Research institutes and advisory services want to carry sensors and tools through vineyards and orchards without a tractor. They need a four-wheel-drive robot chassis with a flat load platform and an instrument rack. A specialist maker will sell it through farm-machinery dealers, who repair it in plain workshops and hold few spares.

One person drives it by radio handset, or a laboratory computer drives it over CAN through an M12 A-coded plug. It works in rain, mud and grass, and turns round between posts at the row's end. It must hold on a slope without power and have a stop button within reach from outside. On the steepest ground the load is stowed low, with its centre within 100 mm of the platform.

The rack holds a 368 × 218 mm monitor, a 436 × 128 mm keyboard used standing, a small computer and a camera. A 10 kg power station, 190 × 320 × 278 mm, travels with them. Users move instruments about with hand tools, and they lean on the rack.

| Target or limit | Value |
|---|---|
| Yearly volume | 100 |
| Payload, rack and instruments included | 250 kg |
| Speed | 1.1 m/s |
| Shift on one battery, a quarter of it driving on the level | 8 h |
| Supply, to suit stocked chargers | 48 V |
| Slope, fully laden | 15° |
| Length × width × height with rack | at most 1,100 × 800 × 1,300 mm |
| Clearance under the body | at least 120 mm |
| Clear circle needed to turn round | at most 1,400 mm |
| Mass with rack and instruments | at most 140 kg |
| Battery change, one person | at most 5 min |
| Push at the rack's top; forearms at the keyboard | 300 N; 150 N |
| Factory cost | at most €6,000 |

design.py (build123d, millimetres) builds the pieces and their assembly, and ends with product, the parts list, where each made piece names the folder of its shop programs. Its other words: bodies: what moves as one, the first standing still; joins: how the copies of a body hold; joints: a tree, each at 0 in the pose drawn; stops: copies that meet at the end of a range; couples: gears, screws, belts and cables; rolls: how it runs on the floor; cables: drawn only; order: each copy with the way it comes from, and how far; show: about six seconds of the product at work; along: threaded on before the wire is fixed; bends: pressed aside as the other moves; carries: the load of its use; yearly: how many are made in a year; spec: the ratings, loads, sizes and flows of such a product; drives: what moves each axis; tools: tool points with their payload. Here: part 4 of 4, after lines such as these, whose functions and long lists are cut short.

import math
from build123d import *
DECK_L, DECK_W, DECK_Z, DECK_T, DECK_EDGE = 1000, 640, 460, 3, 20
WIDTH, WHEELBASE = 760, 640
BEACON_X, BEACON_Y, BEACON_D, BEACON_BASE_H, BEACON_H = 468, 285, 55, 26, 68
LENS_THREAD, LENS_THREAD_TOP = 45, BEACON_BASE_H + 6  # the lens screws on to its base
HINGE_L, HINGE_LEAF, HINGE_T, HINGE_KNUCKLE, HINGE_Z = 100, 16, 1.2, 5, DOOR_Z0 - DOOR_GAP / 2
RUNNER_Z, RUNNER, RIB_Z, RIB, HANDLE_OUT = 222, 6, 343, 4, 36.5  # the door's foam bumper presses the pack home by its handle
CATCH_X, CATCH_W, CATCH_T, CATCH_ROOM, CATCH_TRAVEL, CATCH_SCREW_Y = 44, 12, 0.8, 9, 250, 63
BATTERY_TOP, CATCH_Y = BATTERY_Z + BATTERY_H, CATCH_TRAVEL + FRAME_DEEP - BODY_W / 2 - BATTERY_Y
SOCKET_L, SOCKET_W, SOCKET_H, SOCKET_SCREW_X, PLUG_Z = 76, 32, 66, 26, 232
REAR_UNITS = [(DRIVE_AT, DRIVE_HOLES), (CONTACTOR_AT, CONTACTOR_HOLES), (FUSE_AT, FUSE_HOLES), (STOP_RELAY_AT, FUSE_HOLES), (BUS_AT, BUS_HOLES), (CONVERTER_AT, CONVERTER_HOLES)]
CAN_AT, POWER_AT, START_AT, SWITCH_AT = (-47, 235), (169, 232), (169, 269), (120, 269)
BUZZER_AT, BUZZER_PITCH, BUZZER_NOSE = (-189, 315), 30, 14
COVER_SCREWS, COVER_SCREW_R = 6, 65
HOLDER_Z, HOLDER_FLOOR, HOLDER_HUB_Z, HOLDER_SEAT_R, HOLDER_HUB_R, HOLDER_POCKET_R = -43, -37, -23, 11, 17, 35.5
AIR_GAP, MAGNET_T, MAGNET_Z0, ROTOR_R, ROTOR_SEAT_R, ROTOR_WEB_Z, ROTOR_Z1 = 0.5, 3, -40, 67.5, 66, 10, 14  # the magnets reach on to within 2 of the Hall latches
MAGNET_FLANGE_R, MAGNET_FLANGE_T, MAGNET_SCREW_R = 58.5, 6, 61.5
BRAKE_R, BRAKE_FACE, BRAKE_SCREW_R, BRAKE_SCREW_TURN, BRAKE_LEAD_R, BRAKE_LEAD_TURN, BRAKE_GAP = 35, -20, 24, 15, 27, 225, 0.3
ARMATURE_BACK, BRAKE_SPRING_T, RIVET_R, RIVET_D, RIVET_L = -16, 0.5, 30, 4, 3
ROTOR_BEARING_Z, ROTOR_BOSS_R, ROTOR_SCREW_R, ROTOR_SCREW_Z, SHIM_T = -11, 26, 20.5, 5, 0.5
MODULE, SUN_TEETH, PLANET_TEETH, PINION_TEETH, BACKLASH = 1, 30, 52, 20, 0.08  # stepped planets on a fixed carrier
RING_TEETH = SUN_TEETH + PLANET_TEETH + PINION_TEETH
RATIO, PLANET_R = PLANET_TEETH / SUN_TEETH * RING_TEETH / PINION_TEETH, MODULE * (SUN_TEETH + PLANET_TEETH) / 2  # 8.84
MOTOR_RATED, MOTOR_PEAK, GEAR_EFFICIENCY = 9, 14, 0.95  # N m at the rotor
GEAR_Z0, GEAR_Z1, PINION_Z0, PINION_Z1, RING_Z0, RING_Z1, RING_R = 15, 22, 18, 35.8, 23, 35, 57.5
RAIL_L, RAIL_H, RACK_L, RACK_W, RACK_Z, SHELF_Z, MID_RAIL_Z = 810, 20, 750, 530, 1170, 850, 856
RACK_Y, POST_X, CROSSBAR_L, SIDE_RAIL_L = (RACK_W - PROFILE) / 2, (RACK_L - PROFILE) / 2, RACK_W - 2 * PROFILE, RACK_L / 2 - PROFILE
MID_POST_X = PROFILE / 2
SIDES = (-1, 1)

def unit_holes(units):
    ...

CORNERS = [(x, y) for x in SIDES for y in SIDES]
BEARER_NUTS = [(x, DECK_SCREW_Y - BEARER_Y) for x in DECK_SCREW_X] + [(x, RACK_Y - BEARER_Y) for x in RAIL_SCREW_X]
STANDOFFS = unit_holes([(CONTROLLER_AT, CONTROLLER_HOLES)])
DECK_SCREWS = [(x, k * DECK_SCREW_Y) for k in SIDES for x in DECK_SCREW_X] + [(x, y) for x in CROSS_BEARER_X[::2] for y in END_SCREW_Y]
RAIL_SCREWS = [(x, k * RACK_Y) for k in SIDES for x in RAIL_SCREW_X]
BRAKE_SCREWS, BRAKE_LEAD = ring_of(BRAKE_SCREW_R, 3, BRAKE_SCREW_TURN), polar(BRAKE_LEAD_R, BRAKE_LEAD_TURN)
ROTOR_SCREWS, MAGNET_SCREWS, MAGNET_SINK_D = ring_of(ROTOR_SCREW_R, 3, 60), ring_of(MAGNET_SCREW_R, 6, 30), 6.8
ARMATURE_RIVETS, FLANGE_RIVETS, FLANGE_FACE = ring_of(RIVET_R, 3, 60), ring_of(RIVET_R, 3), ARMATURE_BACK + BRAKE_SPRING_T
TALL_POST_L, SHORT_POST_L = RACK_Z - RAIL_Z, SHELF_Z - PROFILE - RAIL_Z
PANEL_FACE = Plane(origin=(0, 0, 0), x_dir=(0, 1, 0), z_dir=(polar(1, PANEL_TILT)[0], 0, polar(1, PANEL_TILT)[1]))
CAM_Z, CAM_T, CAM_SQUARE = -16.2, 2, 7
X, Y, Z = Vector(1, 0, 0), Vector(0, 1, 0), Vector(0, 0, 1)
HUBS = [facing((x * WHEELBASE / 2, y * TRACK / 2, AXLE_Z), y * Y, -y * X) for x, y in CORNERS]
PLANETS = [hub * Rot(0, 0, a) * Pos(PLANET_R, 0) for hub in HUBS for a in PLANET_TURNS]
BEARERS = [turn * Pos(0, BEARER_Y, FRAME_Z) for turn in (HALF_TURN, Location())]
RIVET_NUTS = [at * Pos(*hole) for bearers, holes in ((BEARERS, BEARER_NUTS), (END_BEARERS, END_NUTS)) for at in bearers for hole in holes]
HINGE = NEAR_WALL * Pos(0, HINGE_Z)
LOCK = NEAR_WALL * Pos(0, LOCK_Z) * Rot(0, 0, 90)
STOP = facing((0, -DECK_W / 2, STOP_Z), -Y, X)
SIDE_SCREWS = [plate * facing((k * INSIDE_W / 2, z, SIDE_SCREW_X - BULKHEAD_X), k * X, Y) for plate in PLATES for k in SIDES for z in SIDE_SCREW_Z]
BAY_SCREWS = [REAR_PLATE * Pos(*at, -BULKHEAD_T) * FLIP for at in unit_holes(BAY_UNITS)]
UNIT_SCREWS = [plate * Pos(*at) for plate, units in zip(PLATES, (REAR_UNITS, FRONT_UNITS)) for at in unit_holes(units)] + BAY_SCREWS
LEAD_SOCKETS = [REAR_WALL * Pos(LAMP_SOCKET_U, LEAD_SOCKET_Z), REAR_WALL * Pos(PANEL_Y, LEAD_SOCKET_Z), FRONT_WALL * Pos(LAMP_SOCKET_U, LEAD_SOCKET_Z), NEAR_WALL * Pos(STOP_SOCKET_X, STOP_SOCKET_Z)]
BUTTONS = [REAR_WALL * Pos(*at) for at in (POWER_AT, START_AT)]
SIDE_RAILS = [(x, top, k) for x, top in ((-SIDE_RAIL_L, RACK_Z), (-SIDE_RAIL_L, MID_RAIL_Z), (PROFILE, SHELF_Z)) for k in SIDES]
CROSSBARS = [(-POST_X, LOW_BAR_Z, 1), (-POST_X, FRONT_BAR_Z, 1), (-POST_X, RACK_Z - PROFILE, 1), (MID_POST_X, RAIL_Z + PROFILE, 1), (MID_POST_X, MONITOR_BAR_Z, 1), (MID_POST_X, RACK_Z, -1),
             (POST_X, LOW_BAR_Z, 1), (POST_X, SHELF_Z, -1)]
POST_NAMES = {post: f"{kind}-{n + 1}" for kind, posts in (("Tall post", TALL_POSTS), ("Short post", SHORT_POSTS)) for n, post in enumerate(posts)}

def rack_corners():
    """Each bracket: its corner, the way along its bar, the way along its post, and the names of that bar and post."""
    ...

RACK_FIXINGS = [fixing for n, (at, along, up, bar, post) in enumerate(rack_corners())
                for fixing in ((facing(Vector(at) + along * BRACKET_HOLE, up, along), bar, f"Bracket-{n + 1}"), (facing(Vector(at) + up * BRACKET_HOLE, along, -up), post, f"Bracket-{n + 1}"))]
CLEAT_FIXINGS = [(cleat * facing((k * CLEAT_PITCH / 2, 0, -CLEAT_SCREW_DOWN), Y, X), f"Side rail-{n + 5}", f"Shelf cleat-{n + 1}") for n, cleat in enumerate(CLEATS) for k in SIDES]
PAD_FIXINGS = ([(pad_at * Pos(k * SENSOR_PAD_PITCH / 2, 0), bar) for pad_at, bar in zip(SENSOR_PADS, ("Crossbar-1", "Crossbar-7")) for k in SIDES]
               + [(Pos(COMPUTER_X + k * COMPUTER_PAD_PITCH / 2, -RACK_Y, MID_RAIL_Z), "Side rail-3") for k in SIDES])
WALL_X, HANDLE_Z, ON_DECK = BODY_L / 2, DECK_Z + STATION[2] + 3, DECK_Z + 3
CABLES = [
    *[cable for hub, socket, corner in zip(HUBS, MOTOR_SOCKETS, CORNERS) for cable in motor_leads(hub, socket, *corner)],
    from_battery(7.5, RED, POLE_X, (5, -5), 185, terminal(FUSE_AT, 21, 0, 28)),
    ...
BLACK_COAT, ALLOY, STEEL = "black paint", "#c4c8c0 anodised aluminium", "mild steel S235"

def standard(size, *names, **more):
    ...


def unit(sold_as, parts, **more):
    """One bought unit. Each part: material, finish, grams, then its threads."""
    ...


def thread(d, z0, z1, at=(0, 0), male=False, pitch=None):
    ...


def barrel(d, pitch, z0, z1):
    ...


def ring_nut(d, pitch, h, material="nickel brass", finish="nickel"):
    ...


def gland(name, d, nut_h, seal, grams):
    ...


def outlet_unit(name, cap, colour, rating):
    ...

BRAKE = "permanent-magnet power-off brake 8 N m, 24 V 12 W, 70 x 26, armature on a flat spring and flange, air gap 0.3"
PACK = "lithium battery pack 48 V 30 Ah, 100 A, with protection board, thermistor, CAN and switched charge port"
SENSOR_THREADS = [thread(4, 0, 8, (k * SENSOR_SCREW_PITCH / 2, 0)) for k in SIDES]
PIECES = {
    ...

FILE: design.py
    **standard("BEARING 6205", "Inboard bearing inner", "Inboard bearing outer"),
    **standard("BEARING 6203", "Outboard bearing inner", "Outboard bearing outer"),
    **standard("BEARING 6804", "Rotor bearing inner", "Rotor bearing outer"),
    **unit("drawn cup needle bearing HK0808, 8 x 12 x 8", {"Planet bearing outer": ("case-hardened sheet steel", "steel", 1.49), "Planet bearing inner": ("bearing steel 100Cr6", "steel", 1.22)}),
    **unit("hardened thrust washer AS0821, 8 x 21 x 1", {"Planet washer": ("spring steel", "steel", 2.3)}),
    **unit("self-adhesive soft foam pad 30 x 20 x 4", {"Bumper": ("foam", "black foam", 0.5)}),
    **unit("shim ring 20 x 22 x 1.5, bore chamfered 0.4, from a set in steps of 0.05", {"Brake shim": ("spring steel", "steel", 0.68)}),
    **unit("shim ring 20 x 22 x 0.5, from a set in steps of 0.05", {"End shim": ("spring steel", "steel", 0.25)}),
    **unit("polyurethane potting resin", {"Potting": ("PU resin", "black plastic", 2.5)}),
    **unit("shaft circlip DIN 471 22 x 1.2, groove 21 x 1.3", {"Holder circlip": ("spring steel", "blackened spring steel", 1.5)}),
    **unit("shaft circlip DIN 471 8 x 0.8, groove 7.6 x 0.9", {"Planet circlip": ("spring steel", "blackened spring steel", 0.2)}),
    **unit("parallel key DIN6885 A 6 x 6 x 14, steel C45", {"Key": ("steel C45", "steel", 3.6)}),
    **unit("rotary shaft seal 25 x 40 x 7, type AS with dust lip, nbr", {"Axle seal": ("rubber", "black rubber", 11.8)}),
    **unit("ribbed tube plug 80 x 20", {"Tube plug": ("HDPE", "black plastic", 8)}),
    **unit("blind rivet nut M6, flat head, sheet 0.5-3, steel", {"Rivet nut": ("zinc steel", "zinc steel", 4.3, thread(6, -7.5, -14))}),
    **unit("T-slot nut for profile, slot 8, M8, drop-in with ball, steel", {"Slot nut": ("mild steel", "zinc steel", 12.6, thread(8, 1.2, -6.4))}),
    **unit("T-slot nut for profile, slot 8, M5, drop-in with ball, steel", {"Pad nut": ("mild steel", "zinc steel", 14.4, thread(5, 1.2, -6.4))}),
    **unit("die-cast corner bracket 38 x 38 x 28 for slot 8 profile", {"Bracket": ("aluminium A380", "#9a9d98 paint", 35)}),
    **unit("pneumatic tyre 13 x 5.00-6, block tread, with inner tube and short, offset 90 degree valve, 330 x 120, 180 kg", {"Tyre": ("rubber NR", "#2e2e2c rubber", 1700), "Inner tube": ("rubber", "black rubber", 260), "Valve": ("brass", "brass", 14)}),
    **unit("frameless outrunner motor 135 x 36, 48 V 565 W, 9 N m, 14 N m peak, 600 rpm, with winding thermistor",
           {"Stator core": ("electrical steel", "dark steel", 1100), "Winding": ("copper", "copper", 718),
            "Magnet ring": ("steel, neodymium magnets", "nickel", 1070, *[thread(3, ROTOR_WEB_Z, ROTOR_WEB_Z - MAGNET_FLANGE_T + 0.5, at) for at in MAGNET_SCREWS])}),
    **unit(BRAKE, {"Brake magnet": ("steel", "zinc steel", 340, *[thread(4, HOLDER_FLOOR, HOLDER_FLOOR + 8, at) for at in BRAKE_SCREWS]), "Brake armature": ("steel", "blackened steel", 84),
                   "Brake flange": ("steel", "blackened steel", 107, *[thread(4, ROTOR_BEARING_Z, FLANGE_FACE, at) for at in ROTOR_SCREWS])}),
    **unit(BRAKE, {"Brake spring": ("spring steel", "blackened spring steel", 8)}, flexible=True),
    **unit("narrow hinge 100 x 32 x 1.2, staggered holes, black", {"Fixed leaf": ("stainless steel 304", BLACK_COAT, 20), "Moving leaf": ("stainless steel 304", BLACK_COAT, 14)}),
    **unit("weatherproof cam lock 19 x 16, cranked cam 29 with lead-in, 60 mm wing key", {"Lock barrel": ("zinc die-cast", "chrome", 17.6, barrel(19, 1, 0, -16)), "Lock plug": ("zinc die-cast", "zinc steel", 15, thread(5, CAM_Z - CAM_T, CAM_Z - CAM_T + 11.5)),
                                                                "Lock cam": ("mild steel", "zinc steel", 10), "Lock nut": ring_nut(19, 1, 3, "zinc steel")}),
    **unit("sealed hybrid panel socket with nut, keyed, 3 poles 20 A and 8 signal pins, 16 mm hole",
           {"Motor socket": ("nickel brass", "nickel", 24, barrel(16, 1, 0, -10), thread(13, 3, -6, pitch=1)), "Motor socket nut": ring_nut(16, 1, 3)}),
    **unit("angled hybrid cable plug, keyed, 3 poles 20 A and 8 signal pins, IP67", {"Motor plug": ("pa66", "black plastic", 22, barrel(13, 1, 3, -6))}),
    **unit("drain and breather plug M12 x 1.5 with lock nut", {"Drain": ("pa6", "black plastic", 2.5, barrel(12, 1.5, 0, -10)), "Drain nut": ring_nut(12, 1.5, 4, "pa6", "black plastic")}),
    **unit("sealed panel socket M8 with nut and cap, 3 pins, 30 V 4 A, 12 mm hole", {"Release socket": ("nickel brass", "nickel", 10, barrel(12, 1, 0, -10), thread(8, 3, -4, pitch=1)),
                                                                                     "Release socket nut": ring_nut(12, 1, 4), "Release cap": ("pa66", "black plastic", 1.2, barrel(8, 1, 3, -4))}),
    **unit("sealed panel socket M8 with nut, 4 pins, 30 V 4 A, 12 mm hole", {"Lead socket": ("nickel brass", "nickel", 10, barrel(12, 1, 0, -10), thread(8, 3, -4, pitch=1)), "Lead socket nut": ring_nut(12, 1, 4)}),
    **unit("moulded cable plug M8, 4 pins", {"Lead plug": ("TPU", "black plastic", 7, barrel(8, 1, 3, -4))}),
    **gland("Deck gland", 12, 4, "for 3 to 6 mm", 3.5),
    **unit("rubber grommet, hole 35, bore 28, panel 3", {"Bulkhead grommet": ("rubber", "black rubber", 4)}),
    **unit(PACK, {"Battery": ("aluminium case", "#23262b paint", 10500, thread(4, BATTERY_TOP - CATCH_ROOM, BATTERY_TOP - CATCH_ROOM - 8, (CATCH_X, CATCH_Y + CATCH_SCREW_Y))),
                  "Battery pole": ("brass", "silver", 2.7)}),
    **unit(PACK, {"Battery catch": ("stainless spring steel 301", "stainless steel", 8)}, flexible=True),
    **unit("blind-mate battery socket 120 A, floating, with charge and signal pins", {"Battery socket": ("PBT-GF30 V0", "black plastic", 170, *[thread(4, 0, 12, (k * SOCKET_SCREW_X, 0)) for k in SIDES]),
                                                               "Socket contact": ("brass", "silver", 18)}),
    **unit("dual servo drive 48 V, 2 x 15 A, 30 A peak, CAN, thermistor inputs, brake outputs with release input", {"Drive": ("aluminium", "#2a2d33 paint", 620), "Drive plug": ("pa66", "green plastic", 14)}),
    **unit("contactor 48 V 100 A, coil 24 V, with precharge resistor", {"Contactor": ("PBT-GF30 V0", "black plastic", 210)}),
    **unit("fuse holder with bolt-down fuse 100 A 58 V", {"Fuse holder": ("PBT-GF30 V0", "dark red plastic", 70)}),
    **unit("two-channel safety relay 24 V, 4 A, with instant and 1 s off-delayed contacts", {"Stop relay": ("pa66", "yellow plastic", 60)}),
    **unit("two-way fuse holder with blade fuses 15 A and 10 A, 58 V", {"Branch fuses": ("PBT-GF30 V0", "dark red plastic", 45)}),
    **unit("two-pole bus block 100 A, covered", {"Bus block": ("PBT-GF30 V0", "dark grey plastic", 190)}),
    **unit("DC converter 400 W, 48 V to 24 V 10 A and 12 V 10 A, outputs fused", {"Converter": ("aluminium", "aluminium", 380)}),
    **unit("radio receiver 2.4 GHz to CAN, 24 V, 180 x 130", {"Receiver": ("ABS", "dark grey plastic", 380)}),
    **unit("stud aerial 2.4 GHz, M12", {"Aerial": ("ASA", "black plastic", 30, barrel(12, 1, 0, -12)), "Aerial nut": ring_nut(12, 1, 4)}),
    **outlet_unit("Outlet", "Outlet cap", "#2f4fb0", "2 poles, 10 A"),
    **outlet_unit("Outlet 24 V", "Outlet 24 V cap", "#2f4fb0", "3 poles, 10 A"),
    **outlet_unit("Charge socket", "Charge cap", "grey", "4 poles, 60 V 10 A"),
    **unit("panel socket M12 A-coded with nut, 5 pins, 60 V 4 A", {"CAN socket": ("nickel brass", "nickel", 21, barrel(16, 1.5, 0, -15), thread(12, 4, -5, pitch=1)), "CAN socket nut": ring_nut(16, 1.5, 3)}),
    **unit("moulded cable plug M12 A, 5 pins", {"CAN plug": ("TPU", "#8a90b8 plastic", 14, barrel(12, 1, 4, -5))}),
    **unit("panel push button 19 mm, flush, 5 A, lit 24 V", {"Push button": ("stainless steel 304", "stainless steel", 21.6, barrel(19, 1, 0, -16)), "Push button nut": ring_nut(19, 1, 3),
                                                           "Power button cap": ("PC", "#7ff0b0 plastic", 3), "Start button cap": ("stainless steel 304", "stainless steel", 3.6)}),
    **unit("battery main switch 60 V 100 A, 22 mm hole", {"Main switch": ("pa66", "black plastic", 85, barrel(22, 1, -2, 5)), "Main switch knob": ("pa66", "dark grey plastic", 5),
                                                         "Main switch nut": ring_nut(22, 1, 4, "pa66", "black plastic")}),
    **unit("sealed alarm buzzer 24 V with panel seal, two ears with M4 brass inserts", {"Buzzer": ("ABS", "black plastic", 10, *[thread(4, 0, 7, (0, k * BUZZER_PITCH / 2)) for k in SIDES])}),
    **unit("sealed emergency stop button 16 mm, short body, 30 mm head, twist release, 2 NC 5 A",
           {"Stop button": ("nickel brass", "nickel", 16, barrel(16, 1, 0, -10)), "Stop button head": ("pa6", "#d8452c plastic", 6), "Stop button nut": ring_nut(16, 1, 3)}),
    **unit("LED beacon 55 mm, green, 24 V 2 W, M12 stud with lock nut", {
        "Beacon base": ("ASA", "#b4bab0 plastic", 45, barrel(12, 1.5, 0, -14), barrel(LENS_THREAD, 1.5, BEACON_BASE_H, LENS_THREAD_TOP)),
        "Beacon lens": ("PC", "#8ff5d2 plastic", 22, thread(LENS_THREAD, BEACON_BASE_H, LENS_THREAD_TOP, pitch=1.5)), "Beacon nut": ring_nut(12, 1.5, 4)}),
    **unit("serial touch display 4.3 inch, 24 V 2 W", {"Touch screen": ("glass", "#b9cbd2 plastic", 85)}),
    **unit("cable tie 4.8 x 650, nylon", {"Tie": ("pa66", "black plastic", 4)}),
    **unit("stereo depth camera, USB, 124 x 29 x 26", {"Depth camera": ("aluminium", "#1c1d20 paint", 115, *SENSOR_THREADS)}),
    **unit("inertial unit, USB", {"Inertial unit": ("aluminium", "#1c1d20 paint", 110, *SENSOR_THREADS)}),
    **unit("edge computer 19 V 40 W with CAN", {"Computer": ("aluminium", "#151515 paint", 720, *SENSOR_THREADS), "Aerial socket": ("brass", "gold", 3)}),
    **unit("portable monitor 15.6 inch, USB-C", {"Monitor": ("aluminium", "#17191c paint", 560), "Monitor glass": ("glass", "#3b3f3d plastic", 190), "Monitor plug": ("PVC", "white plastic", 10)}),
    **unit("portable power station 1 kWh", {"Power station": ("ABS", "#1d1d1f plastic", 9800), "Station grille": ("ABS", "#e0602a plastic", 70), "Station display": ("PC", "#6a4034 plastic", 10)}, prop=True),
    **unit("wireless keyboard", {"Keyboard": ("ABS", "white plastic", 380), "Keys": ("ABS", "#2c2f33 plastic", 170)}, prop=True),
    **unit("wireless mouse", {"Mouse": ("ABS", "#343b4a plastic", 90)}, prop=True),
    **unit("mouse mat", {"Mouse mat": ("rubber", "#d83a50 rubber", 70)}, prop=True),
    **unit("carton of spares", {"Carton": ("card", "#b8935f paint", 120)}, prop=True),
    **unit("mains adapter 19 V", {"Power brick": ("ABS", "black plastic", 230)}, prop=True),
    **unit("roll of masking tape", {"Tape roll": ("card", "#c9c8a8 paint", 70)}, prop=True),
}


# ======== Bodies, joins and order

def some(name, count, group=0):
    """The copies of a piece that belong to one wheel, plate or other group."""
    return [f"{name}-{group * count + n + 1}" for n in range(count)]


def of_wheel(n, *names):
    return [f"{name}-{n + 1}" for name in names]


def joined(firsts, seconds, kind):
    """Shares the first copies out among the second."""
    return [[a, seconds[n * len(seconds) // len(firsts)], kind] for n, a in enumerate(firsts)]


def put(copies, way=None, travel=None, **more):
    return {"put": [copies] if isinstance(copies, str) else list(copies), **({"from": [round(v, 4) for v in way], "travel": travel} if way else {}), **more}


def led(copies, *moves):
    """Put in by several straight moves, given from its place outward."""
    return put(copies, path=[[round(v, 2) for v in move] for move in moves])


def group(name, way, travel, *steps, **more):
    """Built aside, then put in."""
    return [{"group": name, "steps": list(steps)}, put(f"@{name}", way, travel, **more)]


WHEEL_NAMES = [f"{'front' if x < 0 else 'rear'} {'left' if y < 0 else 'right'}" for x, y in CORNERS]
DOOR_NUTS, DOOR_SCREWS = ["Hinge nut-4", "Hinge nut-5"], some("Door screw", 2)
BODIES = {"chassis": ["Tub-1"], "door": ["Door-1", "Door gasket-1", "Moving leaf-1", "Lock barrel-1", "Lock nut-1", "Bumper-1", *DOOR_NUTS, *DOOR_SCREWS], "lock": ["Lock plug-1", "Lock cam-1", "Cam screw-1"],
          "battery": ["Battery-1", "Battery catch-1", "Catch screw-1", *some("Battery pole", 2)], "stop button": ["Stop button head-1"], "power button": ["Power button cap-1"], "start button": ["Start button cap-1"], "main switch": ["Main switch knob-1"]}
JOINTS, COUPLES, DRIVES = [], [], []
STOPS = [{"joint": "door", "at": 0, "between": ["Door gasket-1", "Door frame-1"]}, {"joint": "battery", "at": 0, "between": ["Battery-1", "Battery socket-1"]}]
for n, (name, hub) in enumerate(zip(WHEEL_NAMES, HUBS)):
    wheel, rotor, brake, planets = f"{name} wheel", f"{name} rotor", f"{name} brake", [f"{name} planet {k + 1}" for k in range(3)]
    BODIES[wheel] = [*of_wheel(n, "Shell", "Ring gear", "Tyre", "Inner tube", "Valve", "Rim ring", "Outer cover", "Outer cover seal", "Outboard bearing outer", "Inner cover", "Inner cover seal",
                               "Inboard bearing outer", "Axle seal"), *some("Rim screw", COVER_SCREWS, n), *some("Outer cover screw", 3, n), *some("Inner cover screw", COVER_SCREWS, n)]
    BODIES[rotor] = [*of_wheel(n, "Rotor hub", "Magnet ring", "Sun", "Brake flange", "Brake spring"), *some("Rotor bearing outer", 2, n), *some("Rotor screw", 3, n), *some("Magnet screw", 6, n)]
    BODIES[brake] = of_wheel(n, "Brake armature")
    JOINTS += [{"name": body, "type": "hinge", "on": "chassis", "moves": body, "at": list(hub.position), "axis": [0, 1, 0]} for body in (wheel, rotor)]
    JOINTS.append({"name": brake, "type": "slide", "on": rotor, "moves": brake, "at": list((hub * Pos(0, 0, ARMATURE_BACK)).position), "axis": [0, -CORNERS[n][1], 0], "range": [0, BRAKE_GAP],
                   "holds_by": of_wheel(n, "Brake armature", "Brake spring")})
    STOPS.append({"joint": brake, "at": BRAKE_GAP, "between": of_wheel(n, "Brake armature", "Brake magnet")})
    for k, body in enumerate(planets):
        BODIES[body] = [*of_wheel(3 * n + k, "Planet", "Pinion"), *some("Planet bearing outer", 2, 3 * n + k)]
        JOINTS.append({"name": body, "type": "hinge", "on": "chassis", "moves": body, "at": list((PLANETS[3 * n + k] * Pos(0, 0, GEAR_Z1)).position), "axis": [0, 1, 0]})
        COUPLES.append({"follows": body, "drive": wheel, "ratio": RING_TEETH / PINION_TEETH, "between": [BODIES[body][1], f"Ring gear-{n + 1}"]})
    COUPLES += [{"follows": rotor, "drive": body, "ratio": -PLANET_TEETH / SUN_TEETH, "between": [f"Sun-{n + 1}", BODIES[body][0]]} for body in planets]
    DRIVES.append({"joint": wheel, "by": of_wheel(n, "Stator core", "Magnet ring"), "rated": round(MOTOR_RATED * RATIO * GEAR_EFFICIENCY), "peak": round(MOTOR_PEAK * RATIO * GEAR_EFFICIENCY),
                   "speed": 407, "brake": True})  # 1.1 m/s at a rolling radius of 155
JOINTS += [
    {"name": "door", "type": "hinge", "on": "chassis", "moves": "door", "at": list((HINGE * Pos(0, 0, HINGE_KNUCKLE / 2)).position), "axis": [1, 0, 0], "range": [0, 180], "after": {"lock": 90}, "holds_by": "hand"},
    {"name": "lock", "type": "hinge", "on": "door", "moves": "lock", "at": list(LOCK.position), "axis": [0, -1, 0], "range": [0, 90], "holds_by": ["Lock plug-1", "Lock barrel-1"]},
    {"name": "battery", "type": "slide", "on": "chassis", "moves": "battery", "at": [0, 0, RUNNER_Z], "axis": [0, -1, 0], "range": [0, 380], "after": {"lock": 90, "door": 180}, "comes_out": True},
    {"name": "stop button", "type": "slide", "on": "chassis", "moves": "stop button", "at": list(STOP.position), "axis": [0, 1, 0], "range": [0, 4], "holds_by": ["Stop button head-1", "Stop button-1"]},
    *[{"name": f"{name} button", "type": "slide", "on": "chassis", "moves": f"{name} button", "at": list(at.position), "axis": [-1, 0, 0], "range": [0, 2],
       "holds_by": [f"{name.capitalize()} button cap-1", f"Push button-{n + 1}"]} for n, (name, at) in enumerate(zip(("power", "start"), BUTTONS))],
    {"name": "main switch", "type": "hinge", "on": "chassis", "moves": "main switch", "at": [WALL_X, *SWITCH_AT], "axis": [1, 0, 0], "range": [0, 90], "holds_by": ["Main switch knob-1", "Main switch-1"]},
]

TUB, BULKHEADS = ["Tub-1"], ["Rear bulkhead-1", "Front bulkhead-1"]
REAR_FIXINGS, FAR_FIXINGS = len(unit_holes(REAR_UNITS)), len(UNIT_SCREWS) - len(BAY_SCREWS)
UNIT_FIXINGS = [range(1, REAR_FIXINGS + 1), range(REAR_FIXINGS + 1, FAR_FIXINGS + 1), range(FAR_FIXINGS + 1, len(UNIT_SCREWS) + 1)]
LONG_NUTS, ALL_RIVET_NUTS = 2 * len(BEARER_NUTS), some("Rivet nut", len(RIVET_NUTS))
# Every machine screw is set with medium thread locker, which also seals those that pass the body's walls.
# The clamp bolts are tightened to 25 N m on faces that are kept free of the coat, and the gears run in grease.
# Each brake's gap is measured from the axle's shoulder before the rotor goes on, and set with its shim; the end shim sets the wheel's end play.
JOINS = [
    # MIG fillet welds: tight all round the end walls, door spacer and door frame, stitched elsewhere
    ["Door frame-1", "Door spacer-1", "weld"],
    *joined(["Rear wall-1", "Front wall-1", "Door spacer-1", *some("Doubler", 4), *some("Crossmember", 2), "Cross bearer-1", *some("End bearer", 2), *some("Long bearer", 2)], TUB, "weld"),
    *joined(some("Doubler", 4), some("Crossmember", 2), "weld"),
    *joined(ALL_RIVET_NUTS[:LONG_NUTS], some("Long bearer", 2), "crimp"), *joined(ALL_RIVET_NUTS[LONG_NUTS:], some("End bearer", 2), "crimp"), *joined(some("Tube plug", 4), some("Long bearer", 2), "press"),
    *joined(some("Long gasket", 2), some("Long bearer", 2), "glue"), *joined(some("End gasket", 2), some("End bearer", 2), "glue"), ["Cross gasket-1", "Cross bearer-1", "glue"],
    *joined(["Bumper-1", "Door gasket-1"], ["Door-1"], "glue"),
    *joined(some("Hinge nut", 3), ["Door frame-1"], "press"), *joined(DOOR_NUTS, ["Door-1"], "press"),
    *joined(some("Side nut", 8), BULKHEADS, "press"), *joined(some("Standoff", len(STANDOFFS)), BULKHEADS[:1], "press"),
    *[[f"Unit nut-{n}", plate, "press"] for plate, numbers in zip(BULKHEADS * 2, UNIT_FIXINGS) for n in numbers],
    *joined(some("Bulkhead grommet", 4), BULKHEADS, "snap"), ["Touch screen-1", "Panel housing-1", "glue"],
    *[join for first, count, second, seats in (
        ("Stator holder", 4, "Axle", 4), ("Stator core", 4, "Stator holder", 4), ("Rotor bearing outer", 8, "Rotor hub", 4), ("Sun", 4, "Rotor hub", 4), ("Planet pin", 12, "Carrier", 4),
        ("Planet bearing outer", 24, "Pinion", 12), ("Ring gear", 4, "Shell", 4), ("Tyre", 4, "Shell", 4), ("Outboard bearing outer", 4, "Outer cover", 4),
        ("Inboard bearing outer", 4, "Inner cover", 4), ("Axle seal", 4, "Inner cover", 4)) for join in joined(some(first, count), some(second, seats), "press")],
    *joined(some("Planet", 12), some("Pinion", 12), "glue"),  # retaining compound in the spline, oil-proof, for 175 C
    *joined(some("Valve", 4), some("Inner tube", 4), "glue"),  # vulcanised
    *joined(some("Potting", 4), some("Axle", 4), "glue"), *joined(some("Holder circlip", 4), some("Axle", 4), "snap"), *joined(some("Planet circlip", 12), some("Planet pin", 12), "snap"),
    *[[tie_name, held, "tie"] for tie_name in some("Tie", 3) for held in ("Monitor-1", "Crossbar-5", "Crossbar-6")],
    *joined(["Power station-1", "Tape roll-1", *some("Power brick", 3)], ["Deck-1"], "rests"), *joined(["Keyboard-1", "Mouse mat-1", "Carton-1"], ["Shelf-1"], "rests"), ["Mouse-1", "Side rail-6", "rests"],
]


def bearing(name, n):
    return of_wheel(n, f"{name} bearing inner", f"{name} bearing outer")


def wheel_steps(n):
    out, name, one = CORNERS[n][1] * Y, WHEEL_NAMES[n], lambda *names: of_wheel(n, *names)
    planets = [step for k in range(3 * n, 3 * n + 3) for step in group(f"planet {k + 1}", -out, 25, put(f"Pinion-{k + 1}"), put(f"Planet-{k + 1}", -out, 10),
                                                                       put(bearing("Planet", 2 * k), -out, 15), put(bearing("Planet", 2 * k + 1), out, 15))]
    return group(f"{name} wheel", -Z, 60,
                 put(one("Axle")), put(one("Key"), Z, 10),
                 *group(f"{name} stator", out, 110, put(one("Stator holder")), put(one("Brake magnet"), out, 45), put(some("Brake screw", 3, n), -out, 15),
                        put(one("Stator core", "Winding"), out, 50), put(one("Hall board"), -out, 10), put(some("Hall screw", 2, n), -out, 10)),
                 put(one("Holder circlip"), out, 80), put(one("Potting"), in_place="poured"), put(one("Brake shim"), out, 70),
                 *group(f"{name} rotor", out, 100, put(one("Rotor hub")), put(one("Sun"), out, 15), put(bearing("Rotor", 2 * n + 1), -out, 20), put(bearing("Rotor", 2 * n), -out, 12),
                        put(one("Brake flange", "Brake spring", "Brake armature"), -out, 10), put(some("Rotor screw", 3, n), out, 35), put(one("Magnet ring"), -out, 40), put(some("Magnet screw", 6, n), out, 12)),
                 put(one("End shim"), out, 55), put(one("Sleeve"), out, 55),
                 *group(f"{name} carrier", out, 45, put(one("Carrier")), put(some("Planet pin", 3, n), out, 35), *planets,
                        put(some("Planet washer", 3, n), -out, 10), put(some("Planet circlip", 3, n), -out, 10)),
                 *group(f"{name} rim", out, 115, put(one("Shell")), put(one("Ring gear"), -out, 95)),
                 *group(f"{name} outer cover", out, 25, put(one("Outer cover")), put(one("Outer cover seal"), -out, 10), put(bearing("Outboard", n), -out, 22)), put(some("Outer cover screw", 3, n), out, 15),
                 *group(f"{name} inner cover", -out, 151, put(one("Inner cover")), put(bearing("Inboard", n), out, 25), put(one("Inner cover seal"), out, 10)),
                 put(some("Inner cover screw", COVER_SCREWS, n), -out, 15), put(one("Axle seal"), -out, 116),
                 put(one("Tyre", "Inner tube", "Valve"), out, 125), put(one("Rim ring"), out, 25), put(some("Rim screw", COVER_SCREWS, n), out, 25),
                 put(one("Clamp cap"), -out, 70), put(one("Saddle"), Z, 10))


def bulkhead_steps(n, units):
    out = (X, -X)[n]
    nuts = some("Side nut", 4, n)
    inward = (Y, -Y)[n]
    own = [put(some("Standoff", len(STANDOFFS)), -out, 15), put([f"Unit nut-{k}" for k in UNIT_FIXINGS[2]], out, 8), put("Controller board-1", out, 15), put(some("Controller screw", len(STANDOFFS)), out, 10),
           put("Branch fuses-1", -out, 20), put([f"Unit screw-{k}" for k in UNIT_FIXINGS[2]], -out, 12)] if n == 0 else []
    return group(BULKHEADS[n][:-2].lower(), Z, 290, put(BULKHEADS[n]), put(nuts[:2], inward, 8), put(nuts[2:], -inward, 8), put([f"Unit nut-{k}" for k in UNIT_FIXINGS[n]], -out, 8),
                 put(some("Bulkhead grommet", 2, n), out, 12), *own, put([f"Drive-{n + 1}", *units], out, 20), put([f"Unit screw-{k}" for k in UNIT_FIXINGS[n]], out, 12),
                 put(some("Drive plug", 3, n), out, 15))


def axis_of(place, local=Z):
    return (place * Pos(local)).position - place.position


SLOT_NUTS = [(f"Slot nut-{n + 1}", at, bar) for n, (at, bar, held) in enumerate(RACK_FIXINGS + CLEAT_FIXINGS)] + [(f"Pad nut-{n + 1}", at, bar) for n, (at, bar) in enumerate(PAD_FIXINGS)]


def bar_steps(bar, along, length, way, travel=50):
    """A profile takes its slot nuts from one end before it goes in."""
    return group(bar.lower(), way, travel, put(bar), put([name for name, at, owner in SLOT_NUTS if owner == bar], along, length + 30))


def bracket_steps(bar):
    steps = []
    for n, (at, along, up, owner, post) in enumerate(rack_corners()):
        if owner == bar:
            steps += [put(f"Bracket-{n + 1}", (along + up).normalized(), 15), put(f"Bracket screw-{2 * n + 1}", up, 40), put(f"Bracket screw-{2 * n + 2}", along, 40)]
    return steps


def pad_steps(pad_name, n, *units):
    return [*group(units[0].lower(), Z, 15, put(pad_name), put(units, Z, 15), put(some("Sensor screw", 2, n), -Z, 15)), put(some("Pad screw", 2, n), Z, 20)]


ORDER = [
    put("Tub-1"), put(some("Doubler", 4), Z, 280), put(some("Crossmember", 2), Z, 270), put("Door spacer-1", Y, 20), *group("door frame", Y, 20, put("Door frame-1"), put(some("Hinge nut", 3), Y, 8)),
    put("Rear wall-1", X, 20), put("Front wall-1", -X, 20),
    put(["Cross bearer-1", *some("End bearer", 2)], Z, 30), put("Long bearer-1", -Y, 20), put("Long bearer-2", Y, 20),
    put(ALL_RIVET_NUTS, Z, 20), *[put(name, axis_of(at, k * X), 15) for n, at in enumerate(BEARERS) for name, k in zip(some("Tube plug", 2, n), (1, -1))],
    put([*some("Motor socket", 4), "Drain-1"], -Z, 20), put([*some("Motor socket nut", 4), "Drain nut-1"], Z, 20),
    put("Release socket-1", -X, 20), led("Release socket nut-1", 30 * X, 150 * Z), put("Release cap-1", -X, 12),
    *[step for n, at in enumerate(LEAD_SOCKETS) for step in (put(f"Lead socket-{n + 1}", axis_of(at), 20), led(f"Lead socket nut-{n + 1}", -30 * axis_of(at), 70 * Z))],
    put([*some("Outlet", 2), "Outlet 24 V-1", "Charge socket-1", "CAN socket-1"], X, 25), put(["Push button-1", "Power button cap-1"], X, 35), put(["Push button-2", "Start button cap-1"], X, 35),
    put([*some("Outlet nut", 2), "Outlet 24 V nut-1", "Charge socket nut-1", "CAN socket nut-1", *some("Push button nut", 2)], -X, 30), put([*some("Outlet cap", 2), "Outlet 24 V cap-1", "Charge cap-1"], X, 15),
    led(["Main switch-1", "Main switch knob-1"], -45 * X, 220 * Z), put("Main switch nut-1", X, 20), led("Buzzer-1", -30 * X, 180 * Z), put(some("Buzzer screw", 2), X, 12),
    put("Aerial-1", -X, 15), led("Aerial nut-1", 30 * X, 150 * Z),
    led(["Battery socket-1", *some("Socket contact", 2)], 10 * Z, 60 * X, 270 * Z), put(some("Battery guide", 2), Z, 280), put([*some("Guide screw", 6), *some("Socket screw", 2)], -Z, 20),
    *[step for n in range(4) for step in (*wheel_steps(n), put(some("Clamp bolt", 4, n), -Z, 55), put(f"Motor plug-{n + 1}", -Z, 15))],
    put(some("Belly cover", 2), -Z, 45), put(some("Belly screw", 8), -Z, 15),
    *bulkhead_steps(0, ["Contactor-1", "Fuse holder-1", "Stop relay-1", "Bus block-1", "Converter-1"]), *bulkhead_steps(1, ["Receiver-1"]),
    *[put([f"Side screw-{n + 1}" for n, at in enumerate(SIDE_SCREWS) if k * at.position.Y > 0], k * Y, 15) for k in SIDES],
    *group("battery", -Y, 400, put(["Battery-1", *some("Battery pole", 2)]), put("Battery catch-1", Z, 15), put("Catch screw-1", Z, 20)),
    *group("door", -Y, 30, put("Door-1"), put(DOOR_NUTS, Y, 8), put(["Fixed leaf-1", "Moving leaf-1"], -Y, 10), put(DOOR_SCREWS, -Y, 12),
           put(["Lock barrel-1", "Lock plug-1"], -Y, 25), put("Lock nut-1", Y, 20), put(["Bumper-1", "Door gasket-1"], Y, 20)),
    put(some("Hinge screw", 3), -Y, 12), led("Lock cam-1", 30 * Y, 60 * X, 120 * Z), led("Cam screw-1", 30 * Y, 60 * X, 120 * Z),
    put(some("Long gasket", 2), Z, 10), put(["Cross gasket-1", *some("End gasket", 2)], Z, 10),
    *group("deck", Z, 60, put("Deck-1"), put("Deck gland-1", Z, 15), put("Deck gland nut-1", -Z, 12),
           *[step for n in (1, 2) for step in (put([f"Beacon base-{n}", f"Beacon lens-{n}"], Z, 20), put(f"Beacon nut-{n}", -Z, 15))],
           put(["Stop button-1", "Stop button head-1"], -Y, 30), put("Stop button nut-1", Y, 25),
           *group("touch panel", Z, 25, put("Panel housing-1"), led("Touch screen-1", -4 * PANEL_FACE.z_dir, -95 * PANEL_FACE.y_dir)), put(some("Panel screw", 2), -Z, 20)),
    put(some("Deck screw", len(DECK_SCREWS)), Z, 25), *[put(f"Lead plug-{n + 1}", axis_of(at), 15) for n, at in enumerate(LEAD_SOCKETS)],
    *[step for bar in some("Base rail", 2) for step in bar_steps(bar, X, RAIL_L, Z)], put(some("Rail screw", len(RAIL_SCREWS)), Z, 40),
    *[step for bar in POST_NAMES.values() for step in bar_steps(bar, Z, TALL_POST_L, Z)],
    *[step for bar in some("Base rail", 2) for step in bracket_steps(bar)],
    *[step for bar, (x, top, k) in zip(some("Side rail", 6), SIDE_RAILS) for step in (*bar_steps(bar, X, SIDE_RAIL_L, k * Y), *bracket_steps(bar))],
    *[step for bar, (x, top, up) in zip(some("Crossbar", 8), CROSSBARS) for step in (*bar_steps(bar, Y, CROSSBAR_L, Z if x == MID_POST_X else math.copysign(1, x) * X), *bracket_steps(bar))],
    put(some("Shelf cleat", 2), Z, 40), put(some("Cleat screw", 2), Y, 20), put(some("Cleat screw", 2, 1), -Y, 20), put("Shelf-1", Z, 20), put(some("Shelf screw", 4), Z, 15),
    *pad_steps("Sensor pad-1", 0, "Depth camera-1"), *pad_steps("Sensor pad-2", 1, "Inertial unit-1"), *pad_steps("Computer pad-1", 2, "Computer-1", *some("Aerial socket", 3)),
    put(["Monitor-1", "Monitor glass-1", "Monitor plug-1"], X, 30), put(some("Tie", 3), in_place="tied"),
    put(["Power station-1", *some("Station grille", 2), "Station display-1"], Z, 60), led("Power brick-1", 70 * Z, -280 * Y), led("Power brick-2", 70 * Z, 330 * Y), put(["Power brick-3", "Tape roll-1"], Z, 40),
    put("Carton-1", X, 330), put(["Keyboard-1", "Keys-1"], Z, 30), put(["Mouse-1", "Mouse mat-1"], Z, 30), put("CAN plug-1", X, 20),
]

product = {
    "name": "Four-wheel skid-steer field chassis with hub motors and research rack",
    "yearly": 100,
    "pieces": PIECES,
    "bodies": BODIES,
    "joins": JOINS,
    "joints": JOINTS,
    "stops": STOPS,
    "bends": [["Battery catch-1", "Door frame-1"]],
    "couples": COUPLES,
    "drives": DRIVES,
    "rolls": {"along": [1, 0, 0], "wheels": [[f"{name} wheel", f"Tyre-{n + 1}"] for n, name in enumerate(WHEEL_NAMES)]},
    "tools": [{"on": "Deck-1", "at": [0, 0, DECK_Z], "payload_kg": 250}],
    "carries": [{"on": ["Deck-1"], "newtons": 2450}],
    "cables": CABLES,
    "order": ORDER,
    "show": [{"light": True, "seconds": 0.5}, {"move": {"roll": -1100}, "seconds": 2}, {"move": {"roll": 0}, "seconds": 2},
             {"move": {"lock": 90}, "seconds": 0.4}, {"move": {"door": 180}, "seconds": 0.7}, {"move": {"battery": 250}, "seconds": 0.9}],
    "spec": {"size": [DECK_L, WIDTH, None], "grams": 126000, "volts": 48, "run_hours": 8, "loads": [{"joint": DRIVES[0]["joint"], "newton_metres": DRIVES[0]["peak"]}]},
}
